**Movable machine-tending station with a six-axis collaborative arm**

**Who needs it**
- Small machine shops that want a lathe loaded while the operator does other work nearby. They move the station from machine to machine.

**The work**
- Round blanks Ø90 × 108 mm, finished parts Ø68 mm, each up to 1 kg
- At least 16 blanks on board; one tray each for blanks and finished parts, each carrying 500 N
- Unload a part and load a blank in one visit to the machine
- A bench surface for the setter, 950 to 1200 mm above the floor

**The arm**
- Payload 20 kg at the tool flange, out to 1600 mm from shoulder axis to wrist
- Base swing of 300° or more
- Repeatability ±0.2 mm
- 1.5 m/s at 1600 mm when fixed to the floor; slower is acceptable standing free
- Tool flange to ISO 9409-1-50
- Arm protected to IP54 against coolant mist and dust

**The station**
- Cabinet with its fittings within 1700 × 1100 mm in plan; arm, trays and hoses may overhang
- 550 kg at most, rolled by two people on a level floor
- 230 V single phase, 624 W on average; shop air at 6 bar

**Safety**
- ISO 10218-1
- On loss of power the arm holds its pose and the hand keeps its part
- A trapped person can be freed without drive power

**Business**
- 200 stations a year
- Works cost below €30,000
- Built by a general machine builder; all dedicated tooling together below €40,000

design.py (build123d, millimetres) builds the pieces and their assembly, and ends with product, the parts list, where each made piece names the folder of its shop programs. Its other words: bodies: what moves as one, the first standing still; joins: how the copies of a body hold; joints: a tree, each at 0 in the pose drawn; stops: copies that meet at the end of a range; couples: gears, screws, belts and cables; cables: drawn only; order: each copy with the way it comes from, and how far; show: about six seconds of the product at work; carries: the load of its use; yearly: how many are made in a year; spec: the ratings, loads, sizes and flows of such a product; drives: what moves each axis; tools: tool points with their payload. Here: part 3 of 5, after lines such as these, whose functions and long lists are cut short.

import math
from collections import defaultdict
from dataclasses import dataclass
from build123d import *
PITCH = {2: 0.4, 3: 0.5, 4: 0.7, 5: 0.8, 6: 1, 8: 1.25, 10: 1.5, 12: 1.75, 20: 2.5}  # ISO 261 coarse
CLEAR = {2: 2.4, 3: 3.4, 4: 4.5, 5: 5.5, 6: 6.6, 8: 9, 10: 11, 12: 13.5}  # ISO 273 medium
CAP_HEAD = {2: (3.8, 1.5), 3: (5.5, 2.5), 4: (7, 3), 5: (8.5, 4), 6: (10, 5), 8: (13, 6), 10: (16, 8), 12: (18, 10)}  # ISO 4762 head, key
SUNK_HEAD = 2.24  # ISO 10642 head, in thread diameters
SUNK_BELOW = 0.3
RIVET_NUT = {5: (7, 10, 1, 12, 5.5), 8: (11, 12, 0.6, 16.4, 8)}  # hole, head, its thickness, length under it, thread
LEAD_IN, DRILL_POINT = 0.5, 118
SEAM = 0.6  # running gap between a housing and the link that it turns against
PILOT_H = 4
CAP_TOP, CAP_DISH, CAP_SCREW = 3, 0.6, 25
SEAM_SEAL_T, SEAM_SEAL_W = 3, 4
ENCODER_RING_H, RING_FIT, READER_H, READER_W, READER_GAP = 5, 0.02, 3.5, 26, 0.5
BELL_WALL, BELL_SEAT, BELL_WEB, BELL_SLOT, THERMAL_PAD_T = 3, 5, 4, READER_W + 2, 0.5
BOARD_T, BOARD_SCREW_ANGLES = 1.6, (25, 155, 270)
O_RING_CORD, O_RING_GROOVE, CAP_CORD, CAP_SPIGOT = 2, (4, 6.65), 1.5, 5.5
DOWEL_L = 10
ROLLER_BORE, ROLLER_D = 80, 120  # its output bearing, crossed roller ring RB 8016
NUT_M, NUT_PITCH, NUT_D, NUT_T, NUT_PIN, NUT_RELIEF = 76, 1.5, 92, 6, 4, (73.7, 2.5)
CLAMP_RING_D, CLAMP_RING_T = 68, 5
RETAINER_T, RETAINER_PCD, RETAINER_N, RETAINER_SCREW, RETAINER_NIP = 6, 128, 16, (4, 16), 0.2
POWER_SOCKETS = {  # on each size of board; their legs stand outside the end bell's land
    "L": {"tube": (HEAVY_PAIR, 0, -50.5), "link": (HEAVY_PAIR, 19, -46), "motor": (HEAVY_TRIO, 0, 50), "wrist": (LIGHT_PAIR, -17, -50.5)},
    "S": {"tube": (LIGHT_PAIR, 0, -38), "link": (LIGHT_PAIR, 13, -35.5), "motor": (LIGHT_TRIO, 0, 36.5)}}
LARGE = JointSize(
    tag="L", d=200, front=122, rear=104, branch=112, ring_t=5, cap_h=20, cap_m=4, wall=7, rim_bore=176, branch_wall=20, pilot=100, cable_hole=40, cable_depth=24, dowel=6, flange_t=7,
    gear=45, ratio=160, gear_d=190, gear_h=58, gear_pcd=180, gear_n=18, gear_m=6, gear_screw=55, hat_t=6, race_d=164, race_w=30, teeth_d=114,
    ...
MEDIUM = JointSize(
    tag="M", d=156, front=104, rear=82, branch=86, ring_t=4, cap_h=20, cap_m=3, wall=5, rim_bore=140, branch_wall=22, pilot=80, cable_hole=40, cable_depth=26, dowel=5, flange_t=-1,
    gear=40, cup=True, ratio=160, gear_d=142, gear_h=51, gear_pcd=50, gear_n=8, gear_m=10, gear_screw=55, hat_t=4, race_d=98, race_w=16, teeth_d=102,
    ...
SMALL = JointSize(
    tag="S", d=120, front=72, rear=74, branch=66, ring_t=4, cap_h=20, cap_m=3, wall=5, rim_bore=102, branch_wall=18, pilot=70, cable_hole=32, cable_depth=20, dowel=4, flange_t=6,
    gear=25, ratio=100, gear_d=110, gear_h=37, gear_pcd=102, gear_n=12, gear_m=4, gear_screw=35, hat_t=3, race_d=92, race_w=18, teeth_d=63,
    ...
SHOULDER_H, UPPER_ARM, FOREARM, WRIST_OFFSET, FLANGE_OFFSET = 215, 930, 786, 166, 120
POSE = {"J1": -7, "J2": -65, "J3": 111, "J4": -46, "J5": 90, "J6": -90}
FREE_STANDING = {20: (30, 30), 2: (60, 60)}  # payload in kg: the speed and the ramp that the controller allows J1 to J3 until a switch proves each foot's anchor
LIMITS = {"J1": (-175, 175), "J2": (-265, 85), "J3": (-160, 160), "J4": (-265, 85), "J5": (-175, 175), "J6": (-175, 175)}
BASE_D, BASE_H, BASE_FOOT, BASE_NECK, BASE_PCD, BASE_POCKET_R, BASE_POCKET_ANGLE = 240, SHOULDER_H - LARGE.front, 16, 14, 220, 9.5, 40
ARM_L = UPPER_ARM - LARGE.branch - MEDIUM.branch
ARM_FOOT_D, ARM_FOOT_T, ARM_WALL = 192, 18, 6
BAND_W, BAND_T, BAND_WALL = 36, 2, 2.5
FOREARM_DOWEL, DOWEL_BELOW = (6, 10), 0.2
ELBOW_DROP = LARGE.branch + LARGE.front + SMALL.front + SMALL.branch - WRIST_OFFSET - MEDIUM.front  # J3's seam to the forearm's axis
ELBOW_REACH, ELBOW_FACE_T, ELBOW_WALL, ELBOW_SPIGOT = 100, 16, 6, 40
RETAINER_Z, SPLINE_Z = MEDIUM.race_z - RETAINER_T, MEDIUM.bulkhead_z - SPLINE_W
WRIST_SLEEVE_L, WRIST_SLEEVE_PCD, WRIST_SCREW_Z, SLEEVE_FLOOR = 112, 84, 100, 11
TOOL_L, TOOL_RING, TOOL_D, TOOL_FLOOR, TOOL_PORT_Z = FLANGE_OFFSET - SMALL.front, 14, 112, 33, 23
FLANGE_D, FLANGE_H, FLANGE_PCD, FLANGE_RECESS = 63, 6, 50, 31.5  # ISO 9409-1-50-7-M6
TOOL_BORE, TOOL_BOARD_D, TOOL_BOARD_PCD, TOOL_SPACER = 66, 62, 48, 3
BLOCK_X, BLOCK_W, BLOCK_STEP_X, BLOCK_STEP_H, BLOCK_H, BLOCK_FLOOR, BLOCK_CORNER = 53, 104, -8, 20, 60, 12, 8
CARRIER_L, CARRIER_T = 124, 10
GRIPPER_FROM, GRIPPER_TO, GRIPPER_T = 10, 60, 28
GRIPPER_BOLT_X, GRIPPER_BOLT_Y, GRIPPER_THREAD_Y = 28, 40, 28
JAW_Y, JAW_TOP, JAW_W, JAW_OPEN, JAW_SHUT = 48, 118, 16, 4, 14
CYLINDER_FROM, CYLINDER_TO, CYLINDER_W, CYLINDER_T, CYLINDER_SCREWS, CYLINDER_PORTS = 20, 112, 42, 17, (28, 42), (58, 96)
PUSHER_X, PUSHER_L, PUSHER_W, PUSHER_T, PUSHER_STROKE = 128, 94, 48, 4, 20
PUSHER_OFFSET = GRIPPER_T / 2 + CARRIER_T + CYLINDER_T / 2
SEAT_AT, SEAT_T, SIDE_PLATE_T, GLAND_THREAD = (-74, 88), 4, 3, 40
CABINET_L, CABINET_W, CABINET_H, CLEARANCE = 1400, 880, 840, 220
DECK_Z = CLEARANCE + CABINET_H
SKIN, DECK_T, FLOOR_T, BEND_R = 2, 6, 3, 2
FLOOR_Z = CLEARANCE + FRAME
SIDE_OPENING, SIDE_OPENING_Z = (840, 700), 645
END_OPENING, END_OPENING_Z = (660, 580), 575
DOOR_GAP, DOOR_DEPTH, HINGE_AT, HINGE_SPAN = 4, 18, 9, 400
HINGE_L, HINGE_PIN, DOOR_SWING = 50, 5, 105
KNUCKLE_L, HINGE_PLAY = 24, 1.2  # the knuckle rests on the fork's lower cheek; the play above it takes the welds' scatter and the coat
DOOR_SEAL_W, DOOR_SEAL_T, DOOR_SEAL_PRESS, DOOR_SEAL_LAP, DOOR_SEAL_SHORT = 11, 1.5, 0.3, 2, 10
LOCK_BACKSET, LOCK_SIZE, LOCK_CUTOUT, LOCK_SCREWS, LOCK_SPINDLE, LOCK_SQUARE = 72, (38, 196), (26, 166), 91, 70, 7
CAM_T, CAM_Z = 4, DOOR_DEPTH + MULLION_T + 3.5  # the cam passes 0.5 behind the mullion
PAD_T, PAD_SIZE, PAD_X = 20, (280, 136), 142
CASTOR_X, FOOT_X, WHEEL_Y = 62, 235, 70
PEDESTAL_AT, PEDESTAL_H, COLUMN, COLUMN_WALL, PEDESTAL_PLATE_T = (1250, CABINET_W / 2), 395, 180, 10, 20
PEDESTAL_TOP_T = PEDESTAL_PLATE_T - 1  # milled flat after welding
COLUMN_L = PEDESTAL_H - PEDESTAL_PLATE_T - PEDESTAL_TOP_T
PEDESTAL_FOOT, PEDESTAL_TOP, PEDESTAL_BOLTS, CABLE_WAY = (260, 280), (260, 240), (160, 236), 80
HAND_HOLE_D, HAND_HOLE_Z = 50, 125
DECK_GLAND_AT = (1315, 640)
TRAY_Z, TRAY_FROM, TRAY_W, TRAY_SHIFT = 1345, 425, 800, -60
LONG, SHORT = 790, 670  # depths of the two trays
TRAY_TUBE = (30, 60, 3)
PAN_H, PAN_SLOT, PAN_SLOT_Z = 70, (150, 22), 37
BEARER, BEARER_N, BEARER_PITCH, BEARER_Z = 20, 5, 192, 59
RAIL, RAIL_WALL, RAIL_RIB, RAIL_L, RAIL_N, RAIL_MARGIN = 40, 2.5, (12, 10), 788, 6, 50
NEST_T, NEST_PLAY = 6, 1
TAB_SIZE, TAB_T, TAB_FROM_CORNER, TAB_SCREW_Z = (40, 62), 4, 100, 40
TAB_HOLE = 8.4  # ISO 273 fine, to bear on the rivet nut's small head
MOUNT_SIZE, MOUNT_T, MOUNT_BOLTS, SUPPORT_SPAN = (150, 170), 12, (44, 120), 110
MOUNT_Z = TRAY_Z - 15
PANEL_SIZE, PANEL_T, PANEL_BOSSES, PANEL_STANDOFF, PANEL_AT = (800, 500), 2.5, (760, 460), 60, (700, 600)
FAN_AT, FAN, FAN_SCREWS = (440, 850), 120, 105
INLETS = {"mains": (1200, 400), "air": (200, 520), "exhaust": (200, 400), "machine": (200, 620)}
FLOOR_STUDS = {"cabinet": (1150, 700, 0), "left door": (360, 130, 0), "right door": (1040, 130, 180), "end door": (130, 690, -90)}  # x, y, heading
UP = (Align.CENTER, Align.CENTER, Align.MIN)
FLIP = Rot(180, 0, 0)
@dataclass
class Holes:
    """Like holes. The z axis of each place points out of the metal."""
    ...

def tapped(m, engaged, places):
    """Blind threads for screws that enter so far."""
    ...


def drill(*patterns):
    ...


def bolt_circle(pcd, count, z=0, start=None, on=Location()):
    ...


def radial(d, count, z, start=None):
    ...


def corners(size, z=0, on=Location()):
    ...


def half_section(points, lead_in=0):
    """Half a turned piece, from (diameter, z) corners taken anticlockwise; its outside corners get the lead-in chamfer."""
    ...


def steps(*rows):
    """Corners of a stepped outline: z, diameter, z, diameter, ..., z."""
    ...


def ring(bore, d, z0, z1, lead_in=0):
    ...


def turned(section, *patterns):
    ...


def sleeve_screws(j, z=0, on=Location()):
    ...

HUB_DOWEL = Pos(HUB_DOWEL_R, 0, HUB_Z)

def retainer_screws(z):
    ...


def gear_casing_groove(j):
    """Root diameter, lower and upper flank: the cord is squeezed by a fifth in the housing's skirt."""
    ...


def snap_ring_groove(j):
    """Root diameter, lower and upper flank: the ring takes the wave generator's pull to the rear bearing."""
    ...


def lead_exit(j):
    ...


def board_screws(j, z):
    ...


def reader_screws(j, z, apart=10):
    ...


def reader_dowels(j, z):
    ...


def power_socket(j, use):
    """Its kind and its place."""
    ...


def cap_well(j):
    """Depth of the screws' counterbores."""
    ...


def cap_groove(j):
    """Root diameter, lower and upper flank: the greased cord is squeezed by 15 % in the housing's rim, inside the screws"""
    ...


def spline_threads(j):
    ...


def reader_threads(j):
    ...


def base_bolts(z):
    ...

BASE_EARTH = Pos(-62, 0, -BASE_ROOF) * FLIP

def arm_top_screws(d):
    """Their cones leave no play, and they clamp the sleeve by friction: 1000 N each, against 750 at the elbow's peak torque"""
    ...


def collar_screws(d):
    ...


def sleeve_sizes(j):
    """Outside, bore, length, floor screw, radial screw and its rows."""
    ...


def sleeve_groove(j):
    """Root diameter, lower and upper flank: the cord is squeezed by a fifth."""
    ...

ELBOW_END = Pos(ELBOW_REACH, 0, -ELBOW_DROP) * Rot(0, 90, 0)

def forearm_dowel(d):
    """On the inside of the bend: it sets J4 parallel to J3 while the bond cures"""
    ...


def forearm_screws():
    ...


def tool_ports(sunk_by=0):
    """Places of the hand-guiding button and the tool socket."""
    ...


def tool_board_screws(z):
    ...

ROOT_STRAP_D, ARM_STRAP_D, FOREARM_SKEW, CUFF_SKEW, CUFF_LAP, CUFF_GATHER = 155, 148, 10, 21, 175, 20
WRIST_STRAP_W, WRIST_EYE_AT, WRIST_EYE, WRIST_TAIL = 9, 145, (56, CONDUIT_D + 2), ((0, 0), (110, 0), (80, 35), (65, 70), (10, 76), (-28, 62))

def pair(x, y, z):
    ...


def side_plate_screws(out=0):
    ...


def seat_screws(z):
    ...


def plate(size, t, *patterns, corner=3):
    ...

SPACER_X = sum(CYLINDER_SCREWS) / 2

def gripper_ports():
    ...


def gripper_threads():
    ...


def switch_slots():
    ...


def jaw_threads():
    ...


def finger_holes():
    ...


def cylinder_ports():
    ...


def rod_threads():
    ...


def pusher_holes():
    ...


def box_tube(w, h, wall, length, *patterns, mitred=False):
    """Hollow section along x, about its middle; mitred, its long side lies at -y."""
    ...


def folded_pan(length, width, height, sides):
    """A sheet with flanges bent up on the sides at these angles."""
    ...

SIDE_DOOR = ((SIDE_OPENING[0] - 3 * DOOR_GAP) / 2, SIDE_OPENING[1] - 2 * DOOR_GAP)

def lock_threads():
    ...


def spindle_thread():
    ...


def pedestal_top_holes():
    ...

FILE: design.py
def make_pedestal_top():
    t = PEDESTAL_TOP_T
    return plate(PEDESTAL_TOP, t, Holes("drill", CABLE_WAY, t, [Pos(0, 0, t)]), *pedestal_top_holes(), corner=20)


COLUMN_MIDDLE = DECK_Z + PEDESTAL_PLATE_T + COLUMN_L / 2


def column_holes():
    faces = [Rot(angle, 0, 0) * Pos(0, 0, COLUMN / 2) for angle in (0, 90)]
    return [Holes("tap", 10, COLUMN_WALL, [p for face in faces for p in corners(MOUNT_BOLTS[::-1], on=face * Pos(MOUNT_Z - COLUMN_MIDDLE, 0))], True),
            Holes("drill", HAND_HOLE_D, COLUMN_WALL, [face * Pos(HAND_HOLE_Z - COLUMN_L / 2, 0) for face in faces], True)]


def make_column():
    return box_tube(COLUMN, COLUMN, COLUMN_WALL, COLUMN_L, *column_holes())


RIB_T, RIB_NOSE, PEDESTAL_RIB, PEDESTAL_RIB_R = 8, 8, (36, 70), 70

def make_pedestal_rib():
    reach, height = PEDESTAL_RIB
    with BuildPart() as rib:
        with BuildSketch():
            with BuildLine():
                Polyline((RIB_NOSE, height), (0, height), (0, 0), (reach, 0), (reach, RIB_NOSE))
                RadiusArc((reach, RIB_NOSE), (RIB_NOSE, height), PEDESTAL_RIB_R)
            make_face()
        extrude(amount=RIB_T)
    return rib.part


def make_support_gusset():
    reach, height = TRAY_FROM - COLUMN / 2 - MOUNT_T - 60, 90
    with BuildPart() as gusset:
        with BuildSketch():
            Polygon((0, 0), (reach, 0), (reach, RIB_NOSE), (RIB_NOSE, height), (0, height), align=None)
        extrude(amount=RIB_T)
    return gusset.part


def make_support_plate():
    return plate(MOUNT_SIZE, MOUNT_T, Holes("drill", CLEAR[10], MOUNT_T, corners(MOUNT_BOLTS, MOUNT_T)), corner=6)


def make_support_arm():
    return box_tube(*TRAY_TUBE, TRAY_FROM - COLUMN / 2 - MOUNT_T)


def make_tray_spine(depth):
    return box_tube(*TRAY_TUBE, depth - 2 * TRAY_TUBE[0])


def tab_screws(length):
    return [Pos(side * (length / 2 - TAB_FROM_CORNER), -TRAY_TUBE[0] / 2, TAB_SCREW_Z - TRAY_TUBE[1] / 2) * Rot(90, 0, 0) for side in (-1, 1)]


def tray_side_holes(length):
    return [Holes("drill", RIVET_NUT[8][0], TRAY_TUBE[2], tab_screws(length), True)]


def make_tray_side(length):
    return box_tube(*TRAY_TUBE, length, *tray_side_holes(length), mitred=True)


def make_tray_end():
    return make_tray_side(TRAY_W)


def make_tab():
    with BuildPart() as tab:
        with BuildSketch() as outline:
            with Locations((0, TAB_SIZE[1] / 2 - 16)):
                Rectangle(*TAB_SIZE)
            fillet(outline.vertices().group_by(Axis.Y)[0], 10)
            fillet(outline.vertices().group_by(Axis.Y)[-1], 2)
            Circle(TAB_HOLE / 2, mode=Mode.SUBTRACT)
        extrude(amount=TAB_T)
    return tab.part


PAN_PLAY = 1
BEARER_YS = [(k - (BEARER_N - 1) / 2) * BEARER_PITCH for k in range(BEARER_N)]


def rail_xs(depth):
    return [(k / (RAIL_N - 1) - 0.5) * (depth - 2 * RAIL_MARGIN) for k in range(RAIL_N)]


def pan_screws(depth):
    return [Rot(0, 0, side) * Pos((depth - PAN_PLAY) / 2, y, BEARER_Z) * Rot(0, 90, 0) for side in (0, 180) for y in BEARER_YS]


def make_tray_pan(depth):
    with BuildPart() as pan:
        add(folded_pan(depth - PAN_PLAY, TRAY_W - PAN_PLAY, PAN_H, (0, 90, 180, 270)))
        for wall in (Plane.XZ, Plane.YZ):
            with BuildSketch(wall), Locations((0, PAN_SLOT_Z)):
                SlotOverall(*PAN_SLOT)
            extrude(amount=TRAY_W, both=True, mode=Mode.SUBTRACT)
        drill(Holes("drill", CLEAR[8], SKIN, pan_screws(depth)))
    return pan.part


def bearer_length(depth):
    return depth - PAN_PLAY - 2 * SKIN


def bearer_holes(depth):
    return [tapped(8, 14, radial(bearer_length(depth), 2, 0, 0)), Holes("drill", CLEAR[5], BEARER, [Pos(x, 0, BEARER / 2) for x in rail_xs(depth)], True)]


def make_bearer(depth):
    with BuildPart() as bar:
        Box(bearer_length(depth), BEARER, BEARER)
        drill(*bearer_holes(depth))
    return bar.part


RAIL_SCREW_YS = BEARER_YS[1::2]


def rail_holes(height):
    return [Holes("tap", 5, RAIL_RIB[1], [Pos(y, 0, -height / 2) * FLIP for y in RAIL_SCREW_YS], True)]


def make_rail(height, length):
    with BuildPart() as rail:
        add(box_tube(RAIL, height, RAIL_WALL, length))
        with Locations((0, 0, -height / 2)):  # screw rib
            Box(length, *RAIL_RIB, align=UP)
        drill(*rail_holes(height))
    return rail.part


def lanes(depth):
    return [(a + b) / 2 for a, b in zip(rail_xs(depth), rail_xs(depth)[1:])]


BAYS = [y + BEARER_PITCH / 2 for y in BEARER_YS[:-1]]


def make_nest_plate():
    """Holds each blank in the middle of its bay, whichever way round the pan is set down"""
    size = [side - PAN_PLAY - 2 * (SKIN + BEND_R) for side in (LONG, TRAY_W)]
    return plate(size, NEST_T, Holes("drill", WORK_D + NEST_PLAY, NEST_T, [Pos(x, y, NEST_T) for x in lanes(LONG) for y in BAYS]), corner=10)


def make_rail_plug():
    with BuildPart() as plug:
        with BuildSketch():
            RectangleRounded(RAIL - 0.4, RAIL - 0.4, 1.5 * RAIL_WALL)
        extrude(amount=3)
        with BuildSketch():
            RectangleRounded(RAIL - 2 * RAIL_WALL + 0.04, RAIL - 2 * RAIL_WALL + 0.04, 2)
            Rectangle(RAIL - 10, RAIL - 10, mode=Mode.SUBTRACT)
            Rectangle(RAIL, RAIL_RIB[0], align=(Align.MIN, Align.CENTER), mode=Mode.SUBTRACT)
        extrude(amount=-12)
    return plug.part


# ---------------------------------------------------------------- workpieces and what lies on the deck
def pipe_tee(d, h):
    with BuildPart() as tee:
        for wall, mode in ((0, Mode.ADD), (9, Mode.SUBTRACT)):
            Cylinder(d / 2 - wall, h, align=UP, rotation=(0, 0, 180), mode=mode)
            with Locations(Pos(0, 0, h / 2) * Rot(0, 90, 0)):
                Cylinder(0.44 * d - wall, 0.75 * d, align=UP, mode=mode)
    return tee.part


WORK_D, WORK_H, FINISHED_D = 90, 108, 68


def make_workpiece():
    return pipe_tee(WORK_D, WORK_H)


def make_sample_tee():
    return pipe_tee(100, 120)


def make_finished_part():
    return turned(ring(40, FINISHED_D, 0, 122, 3))


def make_carton():
    return plate((130, 150), 80, corner=2)


def blocks(*boxes):
    """A fixture of blocks, each (x, y, z, length, width, height)."""
    with BuildPart() as fixture:
        for x, y, z, *size in boxes:
            with Locations((x, y, z)):
                Box(*size, align=UP)
    return fixture.part


def make_spare_valve():
    return blocks((-28, 0, 0, 30, 34, 40), (0, 0, 0, 30, 26, 32), (30, 0, 0, 36, 34, 36))


def make_spare_jaw():
    return blocks((0, 0, 0, 54, 30, 36), (-20, 0, 36, 14, 30, 20), (-10, 0, 56, 34, 30, 40))


def make_jaw_stack():
    return blocks(*[(0, 0, 18 * k, 56 - 2 * (k % 2), 110 - 2 * (k % 2), 18) for k in range(4)])


def make_setting_gauge():
    return blocks((0, 50, 0, 30, 130, 12), (30, 20, 0, 60, 24, 12), (0, 0, 12, 16, 16, 112), (-8, 0, 74, 80, 22, 26))


def make_vee_fixture():
    return blocks((0, 0, 0, 130, 70, 22), (-48, 0, 22, 34, 70, 26), (48, 0, 22, 34, 70, 26), (0, 0, 22, 30, 40, 16))


def make_parallel():
    return plate((90, 32), 20, corner=1)


def make_coupling_block():
    return blocks((0, 0, 0, 58, 60, 52), (-50, 10, 30, 50, 20, 20))


# ---------------------------------------------------------------- standard parts
def socket_screw(outline, key, top, depth):
    with BuildPart() as screw:
        revolve(half_section(outline), Axis.Z)
        with BuildSketch(Plane.XY.offset(top)):
            RegularPolygon(key / 2, 6, major_radius=False)
        extrude(amount=-depth, mode=Mode.SUBTRACT)
    return screw.part


def make_screw(m, length):
    head, key = CAP_HEAD[m]
    return socket_screw([(0, -length)] + steps(-length, m, 0, head, m) + [(0, m)], key, m, 0.55 * m)


SMALL_KEY = {4: 2.5, 5: 3, 6: 4, 8: 5}


def make_countersunk_screw(m, length):
    head = SUNK_HEAD * m
    return socket_screw([(0, -length)] + steps(-length, m, (m - head) / 2) + [(head, 0), (0, 0)], SMALL_KEY[m], 0, 0.44 * m)


def make_button_screw(m, length):
    top = 0.55 * m
    return socket_screw([(0, -length)] + steps(-length, m, 0, 1.75 * m, 0.15 * top) + [(1.4 * m, 0.65 * top), (0.8 * m, top), (0, top)], SMALL_KEY[m], top, 0.33 * m)


def make_dowel(d, length):
    return turned(ring(0, d, 0, length, 0.4))


def make_board_spacer():
    return turned(ring(3.2, 6, 0, TOOL_SPACER))


def o_ring(bore, cord):  # drawn and named at its stretched size
    with BuildPart() as seal:
        Torus((bore + cord) / 2, cord / 2)
    return seal.part


def make_cap_seal(j):
    return o_ring(cap_groove(j)[0], CAP_CORD)


def make_sleeve_seal(j):
    return o_ring(sleeve_groove(j)[0], O_RING_CORD)


def make_gear_casing_seal(j):
    return o_ring(gear_casing_groove(j)[0], O_RING_CORD)


def make_rivet_nut(m):  # drawn without the collar that folds up behind the wall
    hole, head, t, length, threaded = RIVET_NUT[m]
    return turned(half_section(steps(-length, hole, 0, head, t) + steps(t, 1.12 * m, threaded - length, m, -length)))


# ---------------------------------------------------------------- where the joints stand
WORLD = Location()
BASE = Pos(*PEDESTAL_AT, DECK_Z + PEDESTAL_H + BASE_H)
J1 = BASE * Rot(0, 0, 90 + POSE["J1"])
J2 = J1 * LARGE.branch_face * Rot(0, 0, -90 - POSE["J2"])
ARM = J2 * LARGE.branch_face
J3 = J2 * Pos(UPPER_ARM, 0, LARGE.front - MEDIUM.front) * Rot(0, 0, 180)
ELBOW = J3 * Rot(0, 0, 180 - POSE["J3"])
J4 = ELBOW * Pos(FOREARM, 0, SMALL.front - ELBOW_DROP) * Rot(0, 180, 0)
J5 = J4 * Rot(0, 0, 90 + POSE["J4"]) * SMALL.branch_face.inverse()
J6 = J5 * Rot(0, 0, POSE["J5"]) * SMALL.branch_face.inverse()
TOOL = J6 * Rot(0, 0, -90 - POSE["J6"])
HAND = TOOL * Pos(0, 0, -TOOL_L) * FLIP

# ---------------------------------------------------------------- copies, joins and order of assembly
PIECES, PLACES, WHERE = {}, defaultdict(list), {}
BODIES = defaultdict(list, station=[])
JOINS, JOINTS, COUPLES, DRIVES, STOPS, CABLES = [], [], [], [], [], []
WHITE, BLUE = "#d9dcd8 paint", "#252c42 paint"
ALUMINIUM, CASTING, SHEET_ALUMINIUM, STEEL, SHEET_STEEL = "aluminium 6061-T6", "aluminium A356", "aluminium 5052-H32", "mild steel S235", "steel DC01"


def point(frame, *at):
    return [round(v, 3) for v in (frame * Pos(*at) if at else frame).position]


def way(frame, *along):
    return [round(v, 6) for v in (frame * Pos(*(along or (0, 0, 1)))).position - frame.position]


def made(name, material, finish, **more):
    PIECES[name] = {"folder": name.lower().replace(" ", "_"), "material": material, "finish": finish, **more}
    return name


def bought(name, sold_as, material=None, finish=None, grams=None, threads=None, **more):
    given = {"bought": sold_as, "material": material, "finish": finish, "grams": grams, "threads": threads, **more}
    PIECES[name] = {key: value for key, value in given.items() if value}
    return name


def female(*patterns):
    return [{"male": False, "d": h.d, "pitch": h.pitch, "from": point(p), "to": point(p, 0, 0, -h.depth)} for h in patterns for p in h.places]


def thread(d, pitch, z0, z1, male=True):
    return [{"male": male, "d": d, "pitch": pitch, "from": [0, 0, z0], "to": [0, 0, z1]}]


def put(name, body, frame, places=(WORLD,)):
    """Places copies of a piece on a body, and gives their names."""
    names = []
    for place in places:
        PLACES[name].append(frame * place)
        names.append(f"{name}-{len(PLACES[name])}")
        WHERE[names[-1]] = frame * place
    BODIES[body] += names
    return names


def step(names, frame, travel, along=(0, 0, 1)):
    return {"put": names, "from": way(frame, *along), "travel": travel}


def group(name, inner, frame, travel, along=(0, 0, 1)):
    return [{"group": name, "steps": inner}, step(["@" + name], frame, travel, along)]


def along_own_axes(names, travel):
    """Steps for copies that each come along their own z."""
    sides = defaultdict(list)
    for name in names:
        sides[tuple(round(v, 3) + 0 for v in way(WHERE[name]))].append(name)
    return [step(side, WHERE[side[0]], travel) for side in sides.values()]


def from_the_side(steps_in, *moves):
    """The same steps for a place that is reached by further moves."""
    return [{"put": s["put"], "path": [[round(v * s["travel"], 3) for v in s["from"]], *map(list, moves)]} for s in steps_in]


def screws(m, length, body, frame, places, kind="Screw"):
    """Those of the arm, the hand and the pedestal are set with medium thread locker."""
    standard = {"Screw": "ISO4762", "Countersunk screw": "ISO10642", "Button screw": "ISO7380"}[kind]
    if kind == "Countersunk screw":
        places = [p * Pos(0, 0, -SUNK_BELOW) for p in places]
    name = bought(f"{kind} M{m}x{length}", f"{standard} M{m}x{length}", finish="blackened steel" if kind == "Screw" else "zinc steel")
    return along_own_axes(put(name, body, frame, places), length + 2)


def join(how, names, *others):
    JOINS.extend([a, b, how] for a in names for other in others for b in other)


def dowels(d, length, body, frame, places, pressed_in):
    pins = put(bought(f"Dowel {d}x{length}", f"ISO2338 {d}x{length}"), body, frame, [p * Pos(0, 0, -length / 2) for p in places])
    join("press", pins, pressed_in)
    return along_own_axes(pins, length)


def rivet_nuts(m, frame, places, walls):
    length, threaded = RIVET_NUT[m][3:]
    sold_as = f"blind rivet nut M{m}, {'reduced' if m == 8 else 'flat'} head, sheet 0.5-3, steel"
    nuts = put(bought(f"Rivet nut M{m}", sold_as, STEEL, "zinc steel", 5.3 if m == 8 else 2, thread(m, PITCH[m], threaded - length, -length, False)), "station", frame, places)
    JOINS.extend([nut, wall, "crimp"] for nut, wall in zip(nuts, walls))
    return along_own_axes(nuts, length + 2)


def earth_tag(body, frame):
    tag = put(bought("Earth tag", "ring terminal M6, bare", "copper", "tin", 2), body, frame)
    washer = put(bought("Toothed washer", "toothed lock washer M6", "spring steel", "zinc steel", 0.4), body, frame, lift(1))
    return [step(tag, frame, 20), step(washer, frame, 20)]


def earth_stud(body, frame, sheet):
    """Gives the step for a stud, which is masked from the coat, and those for its tag and nut."""
    stud = put(bought("Earth stud", "weld stud M6 x 16, ISO 13918 PT, steel 4.8, copper plated", STEEL, "copper", 3, thread(6, 1, 2, 16)), body, frame)
    join("weld", stud, sheet)
    return step(stud, frame, 20), [*earth_tag(body, frame * Pos(0, 0, 1)), step(put(bought("Earth nut", "ISO4032 M6"), body, frame, lift(3)), frame, 20)]


def joint(name, kind, on, moves, frame, axis=(0, 0, 1), **more):
    JOINTS.append({"name": name, "type": kind, "on": on, "moves": moves, "at": point(frame), "axis": way(frame, *axis), **more})


def lift(z):
    return [Pos(0, 0, z)]


BELOW = (0, 0, -1)
GRAMS = {  # bought joint parts, large, medium and small; each unit's mass is shared among its parts by estimate
    "Flexspline": (520, 240, 110), "Crossed roller outer ring": (1550, 410, 360), "Crossed roller inner ring": (2400, 290, 440), "Circular spline": (1380, 740, 280),
    "Wave generator": (1050, 720, 200), "Stator": (1585, 680, 240), "Rotor": (750, 335, 110), "Brake": (1350, 560, 240), "Brake disc": (150, 85, 45)}


def board_connector(half, c, frame, body):
    sold_as = f"keyed latching board {half}, {c.poles} poles, pitch {c.pitch}, 60 V {c.amps} A ({2 * c.amps} A for 3 s)"
    return put(bought(f"Board {half} {c.tag}", sold_as, "brass contacts in PA46", "yellow plastic", c.poles * c.amps / 25), body, frame)


def link_connector(half, j, frame, body):
    sold_as = f"keyed latching cable {half}, moulded on, 60 V, 2 poles of {POWER_SOCKETS[j.electronics]['link'][0].amps} A and 6 of 3 A"
    return put(bought(f"Link {half} {j.tag}", sold_as, "TPU", "black rubber", round(j.cable_hole ** 2 / 35)), body, frame * j.branch_face)


def build_joint(name, j, frame, face, case_body, output_body, host):
    """One joint, built up on the face that takes its output. Gives the housing's name, the steps, and those that cap it once the whole arm has been run."""
    e, rotor_body = j.electronics, f"{name} rotor"
    reducer = rollers = f"strain wave reducer, hat-type unit {j.gear} with crossed roller bearing, {j.ratio} to 1, peak {j.gear_peak_nm} N m"
    if j.cup:
        reducer = f"strain wave reducer, cup-type component set, size {j.gear}, high-torque series, with hollow wave generator, {j.ratio} to 1, peak {j.gear_peak_nm} N m"
        rollers = f"crossed roller bearing {ROLLER_BORE} x {ROLLER_D} x {j.race_w}, sealed, preloaded"
    motor = f"frameless torque motor {j.stator_d} x {j.stack}, bore {j.rotor_bore}, {j.motor_nm} N m at {j.motor_amps} A, 48 V, {j.ratio * j.speed // 6} rpm at most, wound for a base speed of {j.base_rpm}"
    brake = f"spring-applied hollow brake {j.brake_nm} N m, 48 V"

    def own(piece, body, place, material=ALUMINIUM, finish="aluminium", tag=j.tag, **more):
        return put(made(f"{piece} {tag}", material, finish, **more), body, place)

    def unit(piece, sold_as, body, place, finish="bright steel", threads=None, material="alloy steel"):
        return put(bought(f"{piece} {j.tag}", sold_as, material, finish, GRAMS[piece]["LMS".index(j.tag)], threads), body, place)

    def bearing(size, z, inner_body=rotor_body):
        label, grams = "x".join(map(str, size)), round((size[1] ** 2 - size[0] ** 2) * size[2] / 460)
        return [put(bought(f"Bearing {side} ring {label}", "thin section bearing {} x {} x {}, radial, C3, shielded and greased for life".format(*size), "bearing steel", "ground steel", grams), body, frame, lift(z))
                for side, body in (("inner", inner_body), ("outer", case_body))]

    planned = {"threads": thread(NUT_M, NUT_PITCH, j.flange_t, j.flange_t - NUT_T)} if j.cup else {}
    flange, tube = own("Output flange", output_body, face, **planned), own("Cable tube", output_body, face, "alloy steel 42CrMo4", "bright steel")
    sold_as = f"spring-energised PTFE rotary lip seal {j.gear_d} x {j.gear_d + 2 * SEAM_SEAL_T} x {SEAM_SEAL_W}"
    seal_seat = (output_body, face * FLIP, lift(LEAD_IN)) if j.cup else (case_body, frame, lift(SEAM))
    seam_seal = put(bought(f"Seam seal {j.tag}", sold_as, "PTFE", "black plastic", round(j.gear_d / 20)), *seal_seat)
    guard = put(bought(f"Wire guard {e}", f"split rubber grommet for a bore of {j.tube_bore}", "rubber NBR", "black rubber", 1), output_body, face * Pos(0, 0, -PILOT_H) * FLIP)
    inner_seat, outer_seat = ((output_body, face), (case_body, frame)) if j.cup else ((case_body, frame), (output_body, face))
    flexspline, outer_ring = unit("Flexspline", reducer, output_body, face), unit("Crossed roller outer ring", rollers, *outer_seat)
    inner_ring, spline = unit("Crossed roller inner ring", rollers, *inner_seat), unit("Circular spline", reducer, case_body, frame, "grey steel", None if j.cup else female(spline_threads(j)))
    wave = unit("Wave generator", reducer, rotor_body, frame)
    tube_seal = put(bought(f"Tube seal {j.tag}", f"rotary shaft seal {j.tube_d} x {j.wave_bore} x {j.tube_seal_w}, FKM", "rubber FKM", "brown rubber", 5), rotor_body, frame, lift(j.tube_seal_z))
    shaft = own("Motor shaft", rotor_body, frame, "alloy steel 42CrMo4", "bright steel")
    front, rear = bearing(j.front_bearing, j.bulkhead_z), bearing(j.rear_bearing, j.rear_bearing_z)
    housing = own("Housing", case_body, frame, CASTING, WHITE)
    shaft_seal = put(bought(f"Shaft seal {j.tag}", "rotary shaft seal {} x {} x {}, FKM".format(*j.shaft_seal), "rubber FKM", "brown rubber", 10), case_body, frame, lift(j.seal_z))
    rotor = unit("Rotor", motor, rotor_body, frame * Pos(0, 0, j.stack_z), "nickel", material="steel ring with neodymium magnets")
    stator = unit("Stator", motor, case_body, frame * Pos(0, 0, j.stack_z), "copper", material="laminated silicon steel, copper")
    casing = own("Motor casing", case_body, frame)
    brake_body = unit("Brake", brake, case_body, frame * Pos(0, 0, j.brake_z), "zinc steel", material=STEEL)
    disc = unit("Brake disc", brake, rotor_body, frame * Pos(0, 0, j.brake_z), "blackened steel")
    incremental, absolute = (f"magnetic encoder ring and reader {j.encoder_d}, {kind}, 5 V" for kind in ("incremental", "absolute 19 bit"))
    motor_ring = put(bought(f"Motor encoder ring {e}", incremental, STEEL, "blackened steel", j.encoder_d), rotor_body, frame, lift(j.motor_ring_z))
    output_ring = put(bought(f"Output encoder ring {e}", absolute, STEEL, "blackened steel", j.encoder_d), output_body, face, lift(j.output_ring_z))
    motor_reader = put(bought(f"Motor encoder reader {e}", incremental, "zinc", "zinc", 6, female(reader_threads(j))), case_body, frame, lift(j.web_z - READER_H))
    output_reader = put(bought(f"Output encoder reader {e}", absolute, "zinc", "zinc", 6), case_body, frame, lift(j.web_z + BELL_WEB))
    bell, steady = own("End bell", case_body, frame), bearing(j.tube_bearing, j.web_z, output_body)
    pad = own("Thermal pad", case_body, frame * Pos(0, 0, j.land_z), "silicone", "grey rubber", e)
    board = own("Driver board", case_body, frame * Pos(0, 0, j.board_z), "FR4", "green", e)
    cap_ring = own("Cap ring", case_body, frame * Pos(0, 0, j.length), "ABS", "#e2502c plastic")
    cap = own("Cap", case_body, frame * Pos(0, 0, j.length + j.ring_t), finish=WHITE)
    root, low, high = cap_groove(j)
    cap_seal = put(bought(f"Cap seal {j.tag}", f"ORING {root:g}x{CAP_CORD}"), case_body, WHERE[cap[0]], lift((low + high) / 2))
    clip = put(bought(f"Snap ring {j.tag}", f"external circlip without lugs for a shaft of {j.rear_bearing[0]}", "spring steel", "blackened steel", j.rear_bearing[0] / 12, flexible=True),
               rotor_body, frame, lift(snap_ring_groove(j)[1]))
    grommet = put(bought(f"Lead grommet {j.tag}", f"rubber grommet for a hole of {j.lead_hole}", "silicone", "black rubber", 0.2), case_body, frame, lead_exit(j))
    if name in ("J3", "J4"):  # a link tube's harness plugs in here
        grip = link_connector("socket", j, frame, case_body)
    else:
        sold_as = f"split strain relief grommet for a hole of {j.cable_hole}"
        grip = put(bought(f"Harness grommet {j.tag}", sold_as, "rubber EPDM", "black rubber", round(j.cable_hole ** 2 / 140)), case_body, frame * j.branch_face)
    sold_as = f"split strain relief grommet for a slot of {j.board_bore} x {j.tube_bore}, cores of {j.tube_lead_d}"
    board_grip = put(bought(f"Board grommet {j.tag}", sold_as, "rubber EPDM", "black rubber", round(j.board_bore ** 2 / 250)), case_body, frame, lift(j.board_z))
    sockets, plugs = [], []
    for use in POWER_SOCKETS[e]:
        kind, place = power_socket(j, use)
        sockets += board_connector("socket", kind, frame * place, case_body)
        if use != {"J3": "tube", "J6": "tube"}.get(name, "wrist"):  # the socket that stays empty
            plugs += board_connector("plug", kind, frame * place, case_body)
            join("snap", plugs[-1:], sockets[-1:])
    join("solder", sockets, board)
    join("press", board, board_grip)
    join("press", casing, grommet)
    join("press", tube, flange, guard, output_ring)  # the ring goes down onto a feeler gauge over its reader; with it drawn off, the end bell lifts away
    join("press", shaft, front[0], rear[0], motor_ring)
    join("press", housing, shaft_seal, grip)
    join("press", host if j.cup else housing, seam_seal)
    join("press", wave, tube_seal)
    join("glue", shaft, rotor)
    join("glue", bell, steady[1])
    join("glue", housing, front[1])
    join("glue", casing, stator, rear[1])

    turns_itself = name in ("J1", "J2")  # these housings turn about their own output
    on, moves = (output_body, case_body) if turns_itself else (case_body, output_body)
    axis = BELOW if name in ("J2", "J3", "J6") else (0, 0, 1)
    joint(name, "hinge", on, moves, frame * Pos(0, 0, j.race_z + j.race_w / 2), axis, range=[limit - POSE[name] for limit in LIMITS[name]])
    joint(rotor_body, "hinge", case_body, rotor_body, frame * Pos(0, 0, j.stack_z), axis)
    COUPLES.append({"follows": rotor_body, "drive": name, "ratio": j.ratio if turns_itself else -j.ratio, "between": wave + flexspline, "unit": True})
    DRIVES.append({"joint": name, "by": stator + rotor, "rated": j.rated_nm, "peak": j.peak_nm, "speed": j.speed, "brake": True})
    if j is not SMALL:
        DRIVES[-1]["free_standing"] = [{"payload_kg": kg, "speed": speed, "ramp": ramp} for kg, (speed, ramp) in FREE_STANDING.items()]

    out = j.length + 30
    on_wave = [step(shaft, frame, 30), step(tube_seal, frame, 70, BELOW),
               *screws(j.wave_m, j.wave_screw, rotor_body, frame, [p * FLIP for p in bolt_circle(j.wave_pcd, 4, j.wave_z)]), step(front[0] + front[1], frame, out)]
    output_screws = screws(j.gear_m, j.gear_screw, output_body, face, bolt_circle(j.gear_pcd, j.gear_n, j.clamp_z))  # tightened to torque in the open, before the housing covers them
    if j.cup:
        gear_casing, retainer = own("Gear casing", case_body, frame), own("Retainer", case_body, frame)
        nut = own("Ring nut", output_body, face * Pos(0, 0, j.flange_t - NUT_T), "steel C45", "bright steel", threads=thread(NUT_M, NUT_PITCH, 0, NUT_T, False))  # set with thread locker
        clamp_ring = own("Clamp ring", output_body, face * Pos(0, 0, j.clamp_z - CLAMP_RING_T), "steel C45", "bright steel")
        casing_seal = put(bought(f"Gear casing seal {j.tag}", f"ORING {gear_casing_groove(j)[0]:g}x{O_RING_CORD}"), case_body, frame, lift(sum(O_RING_GROOVE) / 2))
        geared = [
            *dowels(j.dowel, DOWEL_L, output_body, face, [HUB_DOWEL], host), step(seam_seal, frame, 10),
            *group(f"{name} output", [
                {"put": gear_casing}, step(outer_ring + inner_ring, frame, 30, BELOW), step(retainer, frame, 10, BELOW),
                *screws(*RETAINER_SCREW, case_body, frame, retainer_screws(RETAINER_Z), "Countersunk screw"),
                step(flange, frame, 50, BELOW), step(nut, frame, 50), {"put": casing_seal, "in_place": "opened"}], frame, 40),
            step(spline, frame, 20), step(flexspline, frame, 60), step(clamp_ring, frame, 60), *output_screws,
            *group(f"{name} tube", [{"put": tube}, step(guard, frame, 15, BELOW)], frame, 60),
            *group(f"{name} input", [{"put": wave}, *on_wave], frame, out),
            *group(f"{name} housing", [{"put": housing}, *along_own_axes(grip, 30)], frame, out)]
    else:
        geared = [
            *dowels(j.dowel, DOWEL_L, output_body, face, [Pos(j.dowel_r, 0)], host),
            *group(f"{name} output", [{"put": flange}, step(tube, frame, 30), step(guard, frame, 15, BELOW)], frame, 30),
            *group(f"{name} reducer", [{"put": flexspline + outer_ring + inner_ring + spline + wave}, *on_wave], frame, out), *output_screws,
            *group(f"{name} housing", [{"put": housing}, step(seam_seal, frame, 10, BELOW), *along_own_axes(grip, 30)], frame, out)]
    built = [
        *geared, step(shaft_seal, frame, out), step(rotor, frame, out),
        *group(f"{name} stator", [{"put": casing}, step(stator, frame, 90, BELOW), *along_own_axes(grommet, 10)], frame, out),  # lowered over the magnets on two rods in the spline's threads
        *screws(j.spline_m, j.spline_screw, case_body, frame, bolt_circle(j.spline_pcd, j.spline_n, j.casing_z + j.casing_flange[1])),
        step(rear[0] + rear[1], frame, out), {"put": clip, "in_place": "opened"}, step(brake_body + disc, frame, out), step(motor_ring, frame, 60),
        *group(f"{name} end bell", [
            {"put": bell}, step(steady[0] + steady[1], frame, 20), *dowels(2, DOWEL_L, case_body, frame, reader_dowels(j, j.web_z + BELL_WEB / 2), bell),
            step(motor_reader, frame, 50, BELOW), step(output_reader, frame, 20), *screws(2, 12, case_body, frame, reader_screws(j, j.web_z + BELL_WEB + READER_H))], frame, 100),
        *screws(j.brake_m, j.brake_screw, case_body, frame, bolt_circle(j.brake_pcd, 3, j.bell_z + BELL_SEAT, 0)), step(output_ring, frame, 40), step(pad, frame, 40),
        *group(f"{name} board", [{"put": board}, step(sockets, frame, 10)], frame, 40), *screws(3, 8, case_body, frame, board_screws(j, j.board_z + BOARD_T)),
        step(board_grip, frame, 40), step(plugs, frame, 30)]
    return housing, built, [
        *group(f"{name} cap", [{"put": cap}, step(cap_ring, frame, 15, BELOW), {"put": cap_seal, "in_place": "opened"}], frame, 40),
        *screws(j.cap_m, CAP_SCREW, case_body, frame, bolt_circle(j.cap_pcd, 4, j.length + j.ring_t + j.cap_h - cap_well(j)))]


def build_sleeve(j, frame, body, housing):
    face, m, (root, low, high) = frame * j.branch_face, sleeve_sizes(j)[3], sleeve_groove(j)
    seal = put(bought(f"Sleeve seal {j.tag}", f"ORING {root:g}x{O_RING_CORD}"), body, face, lift((low + high) / 2))
    plug = link_connector("plug", j, frame, body)
    join("snap", plug, [f"Link socket {j.tag}-1"])
    return [*dowels(j.dowel, DOWEL_L, body, face, [Pos(j.dowel_r, 0)], housing), step(put(made(f"Sleeve {j.tag}", ALUMINIUM, "aluminium"), body, face), face, 20),
            *screws(m, 25 if m == 8 else 20, body, face, sleeve_screws(j, SLEEVE_FLOOR)), {"put": seal, "in_place": "opened"},
            step(plug, face, sleeve_sizes(j)[2])]  # on the slack of the link's harness, before the sleeve enters the link


STRAPS = [("Root strap", "upper arm", ARM * Pos(0, 0, 88) * Rot(0, 0, 232), ROOT_STRAP_D), ("Arm strap", "upper arm", ARM * Pos(0, 0, 385) * Rot(0, 0, 200), ARM_STRAP_D),
          ("Forearm strap", "forearm", ELBOW * ELBOW_END * Pos(0, 0, 150) * Rot(0, 0, 15), SMALL.d), ("Cuff strap", "forearm", ELBOW * ELBOW_END * Pos(0, 0, 512) * Rot(0, 0, 97), SMALL.d),
          ("Wrist strap", "forearm", J4 * Pos(0, 0, 1 + WRIST_STRAP_W / 2) * Rot(0, 0, 26.5), SMALL.d)]

def build_arm():
    base = put(made("Base", ALUMINIUM, "aluminium"), "station", BASE)
    earth = [*earth_tag("station", BASE * BASE_EARTH), *screws(6, 10, "station", BASE * BASE_EARTH, lift(2))]
    order = [*group("base", [{"put": base}, *earth], BASE, 40), *screws(10, 30, "station", BASE, base_bolts(BASE_FOOT - BASE_H))]
    shoulder, first, first_cap = build_joint("J1", LARGE, J1, BASE, "shoulder", "station", base)
    root, second, second_cap = build_joint("J2", LARGE, J2, J1 * LARGE.branch_face, "upper arm", "shoulder", shoulder)
    arm = put(made("Upper arm", CASTING, WHITE), "upper arm", ARM)
    order += [*first, *second, *dowels(LARGE.dowel, DOWEL_L, "upper arm", ARM, [Pos(LARGE.dowel_r, 0)], root), step(arm, ARM, 30),
              *screws(6, 30, "upper arm", ARM, bolt_circle(LARGE.gear_pcd, LARGE.gear_n, ARM_FOOT_T)),
              step(put(made("Collar", ALUMINIUM, "#7d838c paint"), "upper arm", ARM), ARM, ARM_L + 20), *screws(4, 12, "upper arm", ARM, collar_screws(LARGE.d), "Countersunk screw")]

    elbow, tube = put(made("Elbow", CASTING, WHITE), "forearm", ELBOW), put(made("Forearm tube", ALUMINIUM, WHITE), "forearm", ELBOW * ELBOW_END)
    join("glue", elbow, tube)  # structural epoxy on 140 cm2, after both are coated
    tool_end = put(made("Tool end", ALUMINIUM, "aluminium"), "tool", TOOL)
    elbow_housing, third, third_cap = build_joint("J3", MEDIUM, J3, ELBOW, "upper arm", "forearm", elbow)
    wrist_housing, fourth, fourth_cap = build_joint("J4", SMALL, J4, J5 * SMALL.branch_face, "forearm", "wrist 1", ["Housing S-2"])
    _, fifth, fifth_cap = build_joint("J5", SMALL, J5, J6 * SMALL.branch_face, "wrist 1", "wrist 2", ["Housing S-3"])
    _, sixth, sixth_cap = build_joint("J6", SMALL, J6, TOOL, "wrist 2", "tool", tool_end)
    button = put(bought("Tool button", "panel push button M12, momentary, 24 V", "stainless steel 304", "stainless steel", 8, thread(12, 1, 0, -10)), "tool", TOOL, tool_ports(3)[:1])
    socket = put(bought("Tool socket", "circular connector, 8 pins, panel, 30 V, 2 A", "brass", "nickel", 12, thread(12, 1, 0, -10)), "tool", TOOL, tool_ports(3)[1:])
    grip = put(bought("Tool grommet", f"split strain relief grommet for a hole of {TOOL_BORE}", "rubber EPDM", "black rubber", 31), "tool", TOOL)
    join("press", tool_end, grip)
    wrist = [{"put": tool_end}, *along_own_axes(button + socket, 25),
             step(put(bought("Board spacer", "spacer sleeve 3.2 x 6 x 3", "PA6", "white plastic", 0.1), "tool", TOOL, tool_board_screws(-TOOL_FLOOR)), TOOL, 40),
             step(put(made("Tool board", "FR4", "green"), "tool", TOOL, lift(TOOL_SPACER - TOOL_FLOOR)), TOOL, 40),
             *screws(3, 10, "tool", TOOL, tool_board_screws(TOOL_SPACER + BOARD_T - TOOL_FLOOR)), step(grip, TOOL, 30),
             *sixth, *fifth, *fourth, *build_sleeve(SMALL, J4, "forearm", wrist_housing)]
    pins = dowels(*FOREARM_DOWEL, "forearm", ELBOW * ELBOW_END, forearm_dowel(SMALL.d - FOREARM_DOWEL[1] - 2 * DOWEL_BELOW), elbow + tube)
    forearm = [{"put": elbow}, step(tube, ELBOW * ELBOW_END, ELBOW_SPIGOT + 10), *pins, *third, *build_sleeve(MEDIUM, J3, "upper arm", elbow_housing)]
    order += [*group("forearm and J3", forearm, ARM, 80), *screws(6, 16, "upper arm", ARM, arm_top_screws(MEDIUM.d - 2 * BAND_T), "Countersunk screw"),
              *group("wrist", wrist, ELBOW * ELBOW_END, 140), *screws(4, 12, "forearm", ELBOW * ELBOW_END, forearm_screws(), "Countersunk screw"),
              *first_cap, *second_cap, *third_cap, *fourth_cap, *fifth_cap, *sixth_cap,
              {"put": put(made("Band", "rubber EPDM", "#d9dcd8 rubber"), "upper arm", ARM, lift(ARM_L - BAND_W)), "in_place": "opened"}]
    for (name, body, frame, _), link in zip(STRAPS, (arm, arm, tube, tube, wrist_housing)):
        band = put(bought(name, f"hook-and-loop {name.lower()}", "fabric", "#14161f fabric", 60), body, frame)
        join("tie", band, link)
        order.append({"put": band, "in_place": "wound"})
    return order


UPPER_GRIPPER = HAND * Pos(0, 0, BLOCK_H + CARRIER_T + GRIPPER_T / 2)
LOWER_GRIPPER = HAND * Pos(0, 0, BLOCK_H - GRIPPER_T / 2) * Rot(0, 180, 0)
UPPER_CYLINDER = UPPER_GRIPPER * Pos(0, 0, PUSHER_OFFSET)
LOWER_CYLINDER = HAND * Pos(0, 0, BLOCK_H - GRIPPER_T / 2 + PUSHER_OFFSET) * Rot(0, 0, 180)
HAND_GLAND = HAND * Pos(*SEAT_AT, BLOCK_STEP_H) * FLIP
DECK_GLAND = Pos(*DECK_GLAND_AT, DECK_Z)


def air_elbows(frame, ports, swivel):
    piece = bought("Air elbow", "push-in elbow with throttle M5, 4 mm tube, 10 bar", "brass", "nickel", 6, thread(5, 0.8, 0, -4))
    return along_own_axes(put(piece, "tool", frame, [p * Rot(0, 0, swivel) for p in ports]), 10)


def conduit_gland(body, frame, wall):
    gland = put(bought("Conduit gland", "swivelling conduit gland M40", "PA6", "black plastic", 40, thread(GLAND_THREAD, 1.5, 0, -12)), body, frame)
    nut = put(bought("Conduit nut", "gland lock nut M40", "PA6", "black plastic", 8, thread(GLAND_THREAD, 1.5, 0, 6, False)), body, frame * Pos(0, 0, -wall) * FLIP)
    return along_own_axes(gland + nut, 15)


def build_gripper(side, frame, swivel):
    sold_as = f"gripper air cylinder with parallel jaws on rack and pinion, bore 25, stroke {2 * (JAW_OPEN + JAW_SHUT)}, 6 bar"
    body = put(bought("Gripper body", sold_as, "aluminium", "aluminium", 420, female(*gripper_threads())), "tool", frame)
    jaws, fingers = [], []
    for name, place in ((f"{side} jaw", frame), (f"{side} second jaw", frame * FLIP)):
        jaws += put(bought("Gripper jaw", sold_as, "alloy steel", "grey steel", 110, female(jaw_threads())), name, place)
        seat = place * Pos(0, JAW_Y, 0) * Rot(-90, 0, 0)
        fingers += [step(put(made("Finger", "alloy steel 42CrMo4", "nickel"), name, seat), seat, 20), *screws(5, 12, name, seat, [p * Pos(0, 0, -5) for p in finger_holes()[0].places])]
        joint(name, "slide", "tool", name, place * Pos(GRIPPER_TO - 6, JAW_Y - 12, 0), (0, 1, 0), range=[-JAW_SHUT, JAW_OPEN])
        STOPS.append({"joint": name, "at": JAW_OPEN, "between": jaws[-1:] + body})
    COUPLES.append({"follows": f"{side} second jaw", "drive": f"{side} jaw", "ratio": 1, "between": jaws[::-1], "unit": True})
    DRIVES.append({"joint": f"{side} jaw", "by": body + jaws[:1], "rated": 135, "peak": 147, "speed": 100})  # each jaw, at 5.5 and 6 bar
    switches = put(bought("Jaw switch", "magnetic cylinder sensor 4 mm, 24 V", "PA6", "black plastic", 3), "tool", frame, switch_slots())
    join("press", switches, body)  # each is set and held by its own grub screw
    return [{"put": body + jaws}, *fingers, *along_own_axes(switches, 25), *air_elbows(frame, gripper_ports(), swivel)]


def build_pusher(side, frame, swivel):
    name, sold_as = f"{side} pusher", f"twin-rod air cylinder, bore 10, stroke {PUSHER_STROKE}, 6 bar"
    cylinder = put(bought("Pusher cylinder", sold_as, "aluminium", "aluminium", 150, female(tapped(5, 4, cylinder_ports()))), "tool", frame)
    rods = put(bought("Pusher rods", sold_as, "stainless steel 304", "bright steel", 60, female(rod_threads())), name, frame)
    seat = frame * Pos(PUSHER_X, 0, -PUSHER_OFFSET) * Rot(0, 90, 0)
    joint(name, "slide", "tool", name, frame * Pos(CYLINDER_TO, 0, 0), (1, 0, 0), range=[0, PUSHER_STROKE])
    STOPS.extend({"joint": name, "at": at, "between": rods + cylinder} for at in (0, PUSHER_STROKE))
    DRIVES.append({"joint": name, "by": cylinder + rods, "rated": 80, "peak": 94, "speed": 200})
    return [{"put": cylinder + rods}, step(put(made("Pusher plate", "stainless steel 304", "stainless steel"), name, seat), seat, 20),
            *screws(4, 12, name, seat, pusher_holes()[0].places, "Countersunk screw"), *air_elbows(frame, cylinder_ports(), swivel)]


def build_hand():
    top = BLOCK_H + CARRIER_T
    block = put(made("Gripper block", ALUMINIUM, "aluminium"), "tool", HAND)
    side = HAND * Pos(0, -BLOCK_W / 2, BLOCK_STEP_H / 2 + 1) * Rot(90, 0, 0)
    seat = put(made("Conduit seat", SHEET_ALUMINIUM, "aluminium"), "tool", HAND, lift(BLOCK_STEP_H))
    cylinder_screws = [Pos(x, 0, CYLINDER_T / 2) for x in CYLINDER_SCREWS]
    carrier = [{"put": put(made("Carrier plate", ALUMINIUM, "aluminium"), "tool", HAND, lift(BLOCK_H))},
               step(["@lower gripper"], HAND, 30, BELOW), *screws(6, 20, "tool", HAND, pair(-GRIPPER_BOLT_X, GRIPPER_THREAD_Y, top))]
    return [*group("gripper block", [{"put": block}, *dowels(6, DOWEL_L, "tool", HAND, [Pos(FLANGE_PCD / 2, 0) * FLIP], block)], HAND, 20),
            *screws(6, 20, "tool", HAND, bolt_circle(FLANGE_PCD, 4, BLOCK_FLOOR)),
            step(put(made("Side plate", SHEET_ALUMINIUM, "aluminium"), "tool", side), side, 10), *screws(4, 10, "tool", HAND, side_plate_screws(SIDE_PLATE_T)),
            *group("conduit seat", [{"put": seat}, *conduit_gland("tool", HAND_GLAND, SEAT_T)], HAND, 90), *screws(5, 12, "tool", HAND, seat_screws(BLOCK_STEP_H + SEAT_T)),
            {"group": "lower gripper", "steps": build_gripper("lower", LOWER_GRIPPER, 90)},
            *group("carrier", carrier, HAND, 60), *screws(6, 20, "tool", HAND, pair(2, GRIPPER_BOLT_Y, top)),
            *group("lower pusher", build_pusher("lower", LOWER_CYLINDER, -90), HAND, 40, (-1, 0, 0)), *screws(4, 25, "tool", LOWER_CYLINDER, cylinder_screws),
            *group("upper gripper", build_gripper("upper", UPPER_GRIPPER, 90), HAND, 60), *screws(6, 50, "tool", HAND, pair(GRIPPER_BOLT_X, GRIPPER_BOLT_Y, top + GRIPPER_T)),
            step(put(made("Cylinder spacer", ALUMINIUM, "aluminium"), "tool", HAND * Pos(SPACER_X, 0, top + GRIPPER_T)), HAND, 20),
            *group("upper pusher", build_pusher("upper", UPPER_CYLINDER, 90), HAND, 100), *screws(4, 35, "tool", UPPER_CYLINDER, cylinder_screws)]


def front_plane(y):
    """x along the cabinet, y up, z toward the front."""
    return Location(Plane((0, y, 0), x_dir=(1, 0, 0), z_dir=(0, -1, 0)))


def end_plane(x):
    """x across the cabinet, y up, z toward the pedestal's end."""
    return Location(Plane((x, 0, 0), x_dir=(0, 1, 0), z_dir=(1, 0, 0)))


def behind(at):
    """A place on the back wall; z points out of the cabinet."""
    return front_plane(CABINET_W) * Pos(*at) * FLIP


def blue(name, frame, places=(WORLD,), body="station", material=STEEL):
    return put(made(name, material, BLUE), body, frame, places)


UPRIGHT = Rot(0, -90, 0)
PANEL = front_plane(CABINET_W - SKIN - PANEL_STANDOFF) * Pos(*PANEL_AT)
FLOOR = Pos(CABINET_L / 2, CABINET_W / 2, FLOOR_Z)
FAN_PLACE = end_plane(CABINET_L - SKIN) * Pos(*FAN_AT)
INLET_PLACES = {name: behind(at) for name, at in INLETS.items()}
STUD_PLACES = {name: Pos(x, y, FLOOR_Z + FLOOR_T) * Rot(0, 0, heading) for name, (x, y, heading) in FLOOR_STUDS.items()}
DOOR_STUDS = {}
PADS = [Pos(x, y, CLEARANCE - PAD_T) * Rot(0, 0, turn) for x, turn in ((PAD_X, 0), (CABINET_L - PAD_X, 180)) for y in (WHEEL_Y, CABINET_W - WHEEL_Y)]


def through_the_door(steps_in, *moves):
    """The same steps for a place in the cabinet: after these moves they go to the middle of its depth, behind the right door, and out at the front."""
    order = []
    for s in steps_in:
        at = sum((Vector(move) for move in moves), WHERE[s["put"][0]].position + Vector(s["from"]) * s["travel"])
        order += from_the_side([s], *moves, [round(v) for v in Vector(CABINET_L / 2 + SIDE_DOOR[0] / 2, CABINET_W / 2, SIDE_OPENING_Z) - at], (0, -CABINET_W, 0))
    return order


def door_seal(length, body, frame, sheet):
    strip = put(bought(f"Door seal {length}", f"self-adhesive lip seal strip {DOOR_SEAL_W} x {DOOR_SEAL_T}", "rubber EPDM", "black rubber", round(length / 50), flexible=True), body, frame)
    join("glue", strip, sheet)
    return {"put": strip, "in_place": "opened"}


def build_door(name, size, frame, wall, stop, lock_up):
    """Gives the steps for its hinges and for itself. The frame lies in the middle of the door's face."""
    body = name.lower()
    leaf = blue(name, frame, body=body, material=SHEET_STEEL)
    pivot = frame * Pos(HINGE_AT - size[0] / 2, 0, HINGE_AT)
    hinges = pair(0, HINGE_SPAN / 2, 0)
    hinge, up = f"concealed weld-on cabinet hinge {HINGE_L}, loose pin", way(frame, 0, 1, 0)[2]
    forks = [p * Pos(0, up * HINGE_PLAY / 2, 0) for p in hinges]
    brackets = put(bought("Hinge bracket", hinge + ", frame half", STEEL, "steel", 100), "station", pivot, forks)
    knuckles = put(bought("Hinge knuckle", hinge + ", door half", STEEL, "steel", 28), body, pivot, hinges)
    pins = put(bought("Hinge pin", f"headed hinge pin {HINGE_PIN} x {HINGE_L}", STEEL, "zinc steel", 8), "station", pivot, [p * Rot(-90 * up, 0, 0) * Pos(0, 0, HINGE_L / 2) for p in forks])
    join("weld", brackets, wall)
    join("weld", knuckles, leaf)  # before the leaf is coated
    JOINS.extend([pin, bracket, "rests"] for pin, bracket in zip(pins, brackets))
    dropped = [step([pin], WORLD, HINGE_L + 1) for pin in pins]
    DOOR_STUDS[body] = frame * Pos(70 - size[0] / 2, -up * (size[1] / 2 - 130), SKIN)
    stud, earth = earth_stud(body, DOOR_STUDS[body], leaf)
    if lock_up:
        sold_as, handle_body = "swing-handle cabinet lock 196 x 38", f"{body} handle"
        seat = frame * Pos(size[0] / 2 - LOCK_BACKSET, 0, 0) * Rot(0, 0, 0 if lock_up > 0 else 180)
        spindle = seat * Pos(0, LOCK_SPINDLE, 0)
        lock = put(bought("Lock body", sold_as, "zinc", "#15171c paint", 220, female(lock_threads())), body, seat)
        barrel = put(bought("Lock barrel", sold_as, "zinc", "chrome", 30), body, seat * Pos(0, -66, -6))
        handle = put(bought("Lock handle", sold_as, "zinc", "#22252d paint", 110, female(spindle_thread())), handle_body, spindle)
        cam = put(bought("Lock cam", "cranked cam for a swing-handle lock, 62", STEEL, "zinc steel", 40), handle_body, spindle * Pos(0, 0, CAM_Z) * Rot(0, 0 if lock_up > 0 else 180, 0))

        def reached_from_inside(steps_in):
            inward = Vector(way(frame, 0, 0, 136))
            at = WHERE[steps_in[0]["put"][0]].position + Vector(steps_in[0]["from"]) * steps_in[0]["travel"] + inward
            way_out = [[0, CABINET_W / 2 - at.Y, END_OPENING_Z - at.Z], [-CABINET_L, 0, 0]] if name == "Right door" else [[PEDESTAL_AT[0] - at.X, PEDESTAL_AT[1] + 26 - at.Y, 0], [0, 0, DECK_Z + PEDESTAL_H]]
            return from_the_side(steps_in, inward, *way_out)

        inner = [{"put": leaf}, step(knuckles, frame, 20), stud, *earth, step(lock + barrel + handle, frame, 50, BELOW), *screws(4, 6, body, seat, pair(0, LOCK_SCREWS, SKIN))]
        hanging = [*group(body, inner, frame, 60, BELOW), *reached_from_inside(dropped[:1]), *reached_from_inside(dropped[1:]),
                   *reached_from_inside([step(cam, frame, 14), *screws(5, 12, handle_body, spindle, lift(CAM_Z + CAM_T / 2))])]
        joint(body, "hinge", "station", body, pivot, (0, 1, 0), range=[0, DOOR_SWING], after={handle_body: 90}, holds_by="hand")
        joint(handle_body, "hinge", body, handle_body, spindle, range=[0, 90], holds_by=handle + lock)
        STOPS.append({"joint": body, "at": 0, "between": leaf + stop})
    else:
        lap = blue("Lap strip", frame * Pos(size[0] / 2 + 2, 0, DOOR_DEPTH), body=body, material=SHEET_STEEL)
        join("weld", lap, leaf)
        hanging = group(body, [{"put": leaf}, step(knuckles, frame, 20), step(lap, frame, 20), stud, *earth], frame, 60, BELOW) + through_the_door(dropped, way(frame, 0, 0, 136))
        joint(body, "hinge", "station", body, pivot, (0, 1, 0), range=[0, DOOR_SWING], after={"right door handle": 90, "right door": 90}, holds_by="hand")
        STOPS.append({"joint": body, "at": 0, "between": lap + stop})
    heel = door_seal(size[1] - DOOR_SEAL_SHORT, body, frame * Pos(-size[0] / 2 - DOOR_GAP - DOOR_SEAL_LAP, 0, SKIN) * Rot(0, 0, -90), leaf)  # it shuts against the skin from behind
    return [step(brackets, frame, 40)], hanging + [heel]
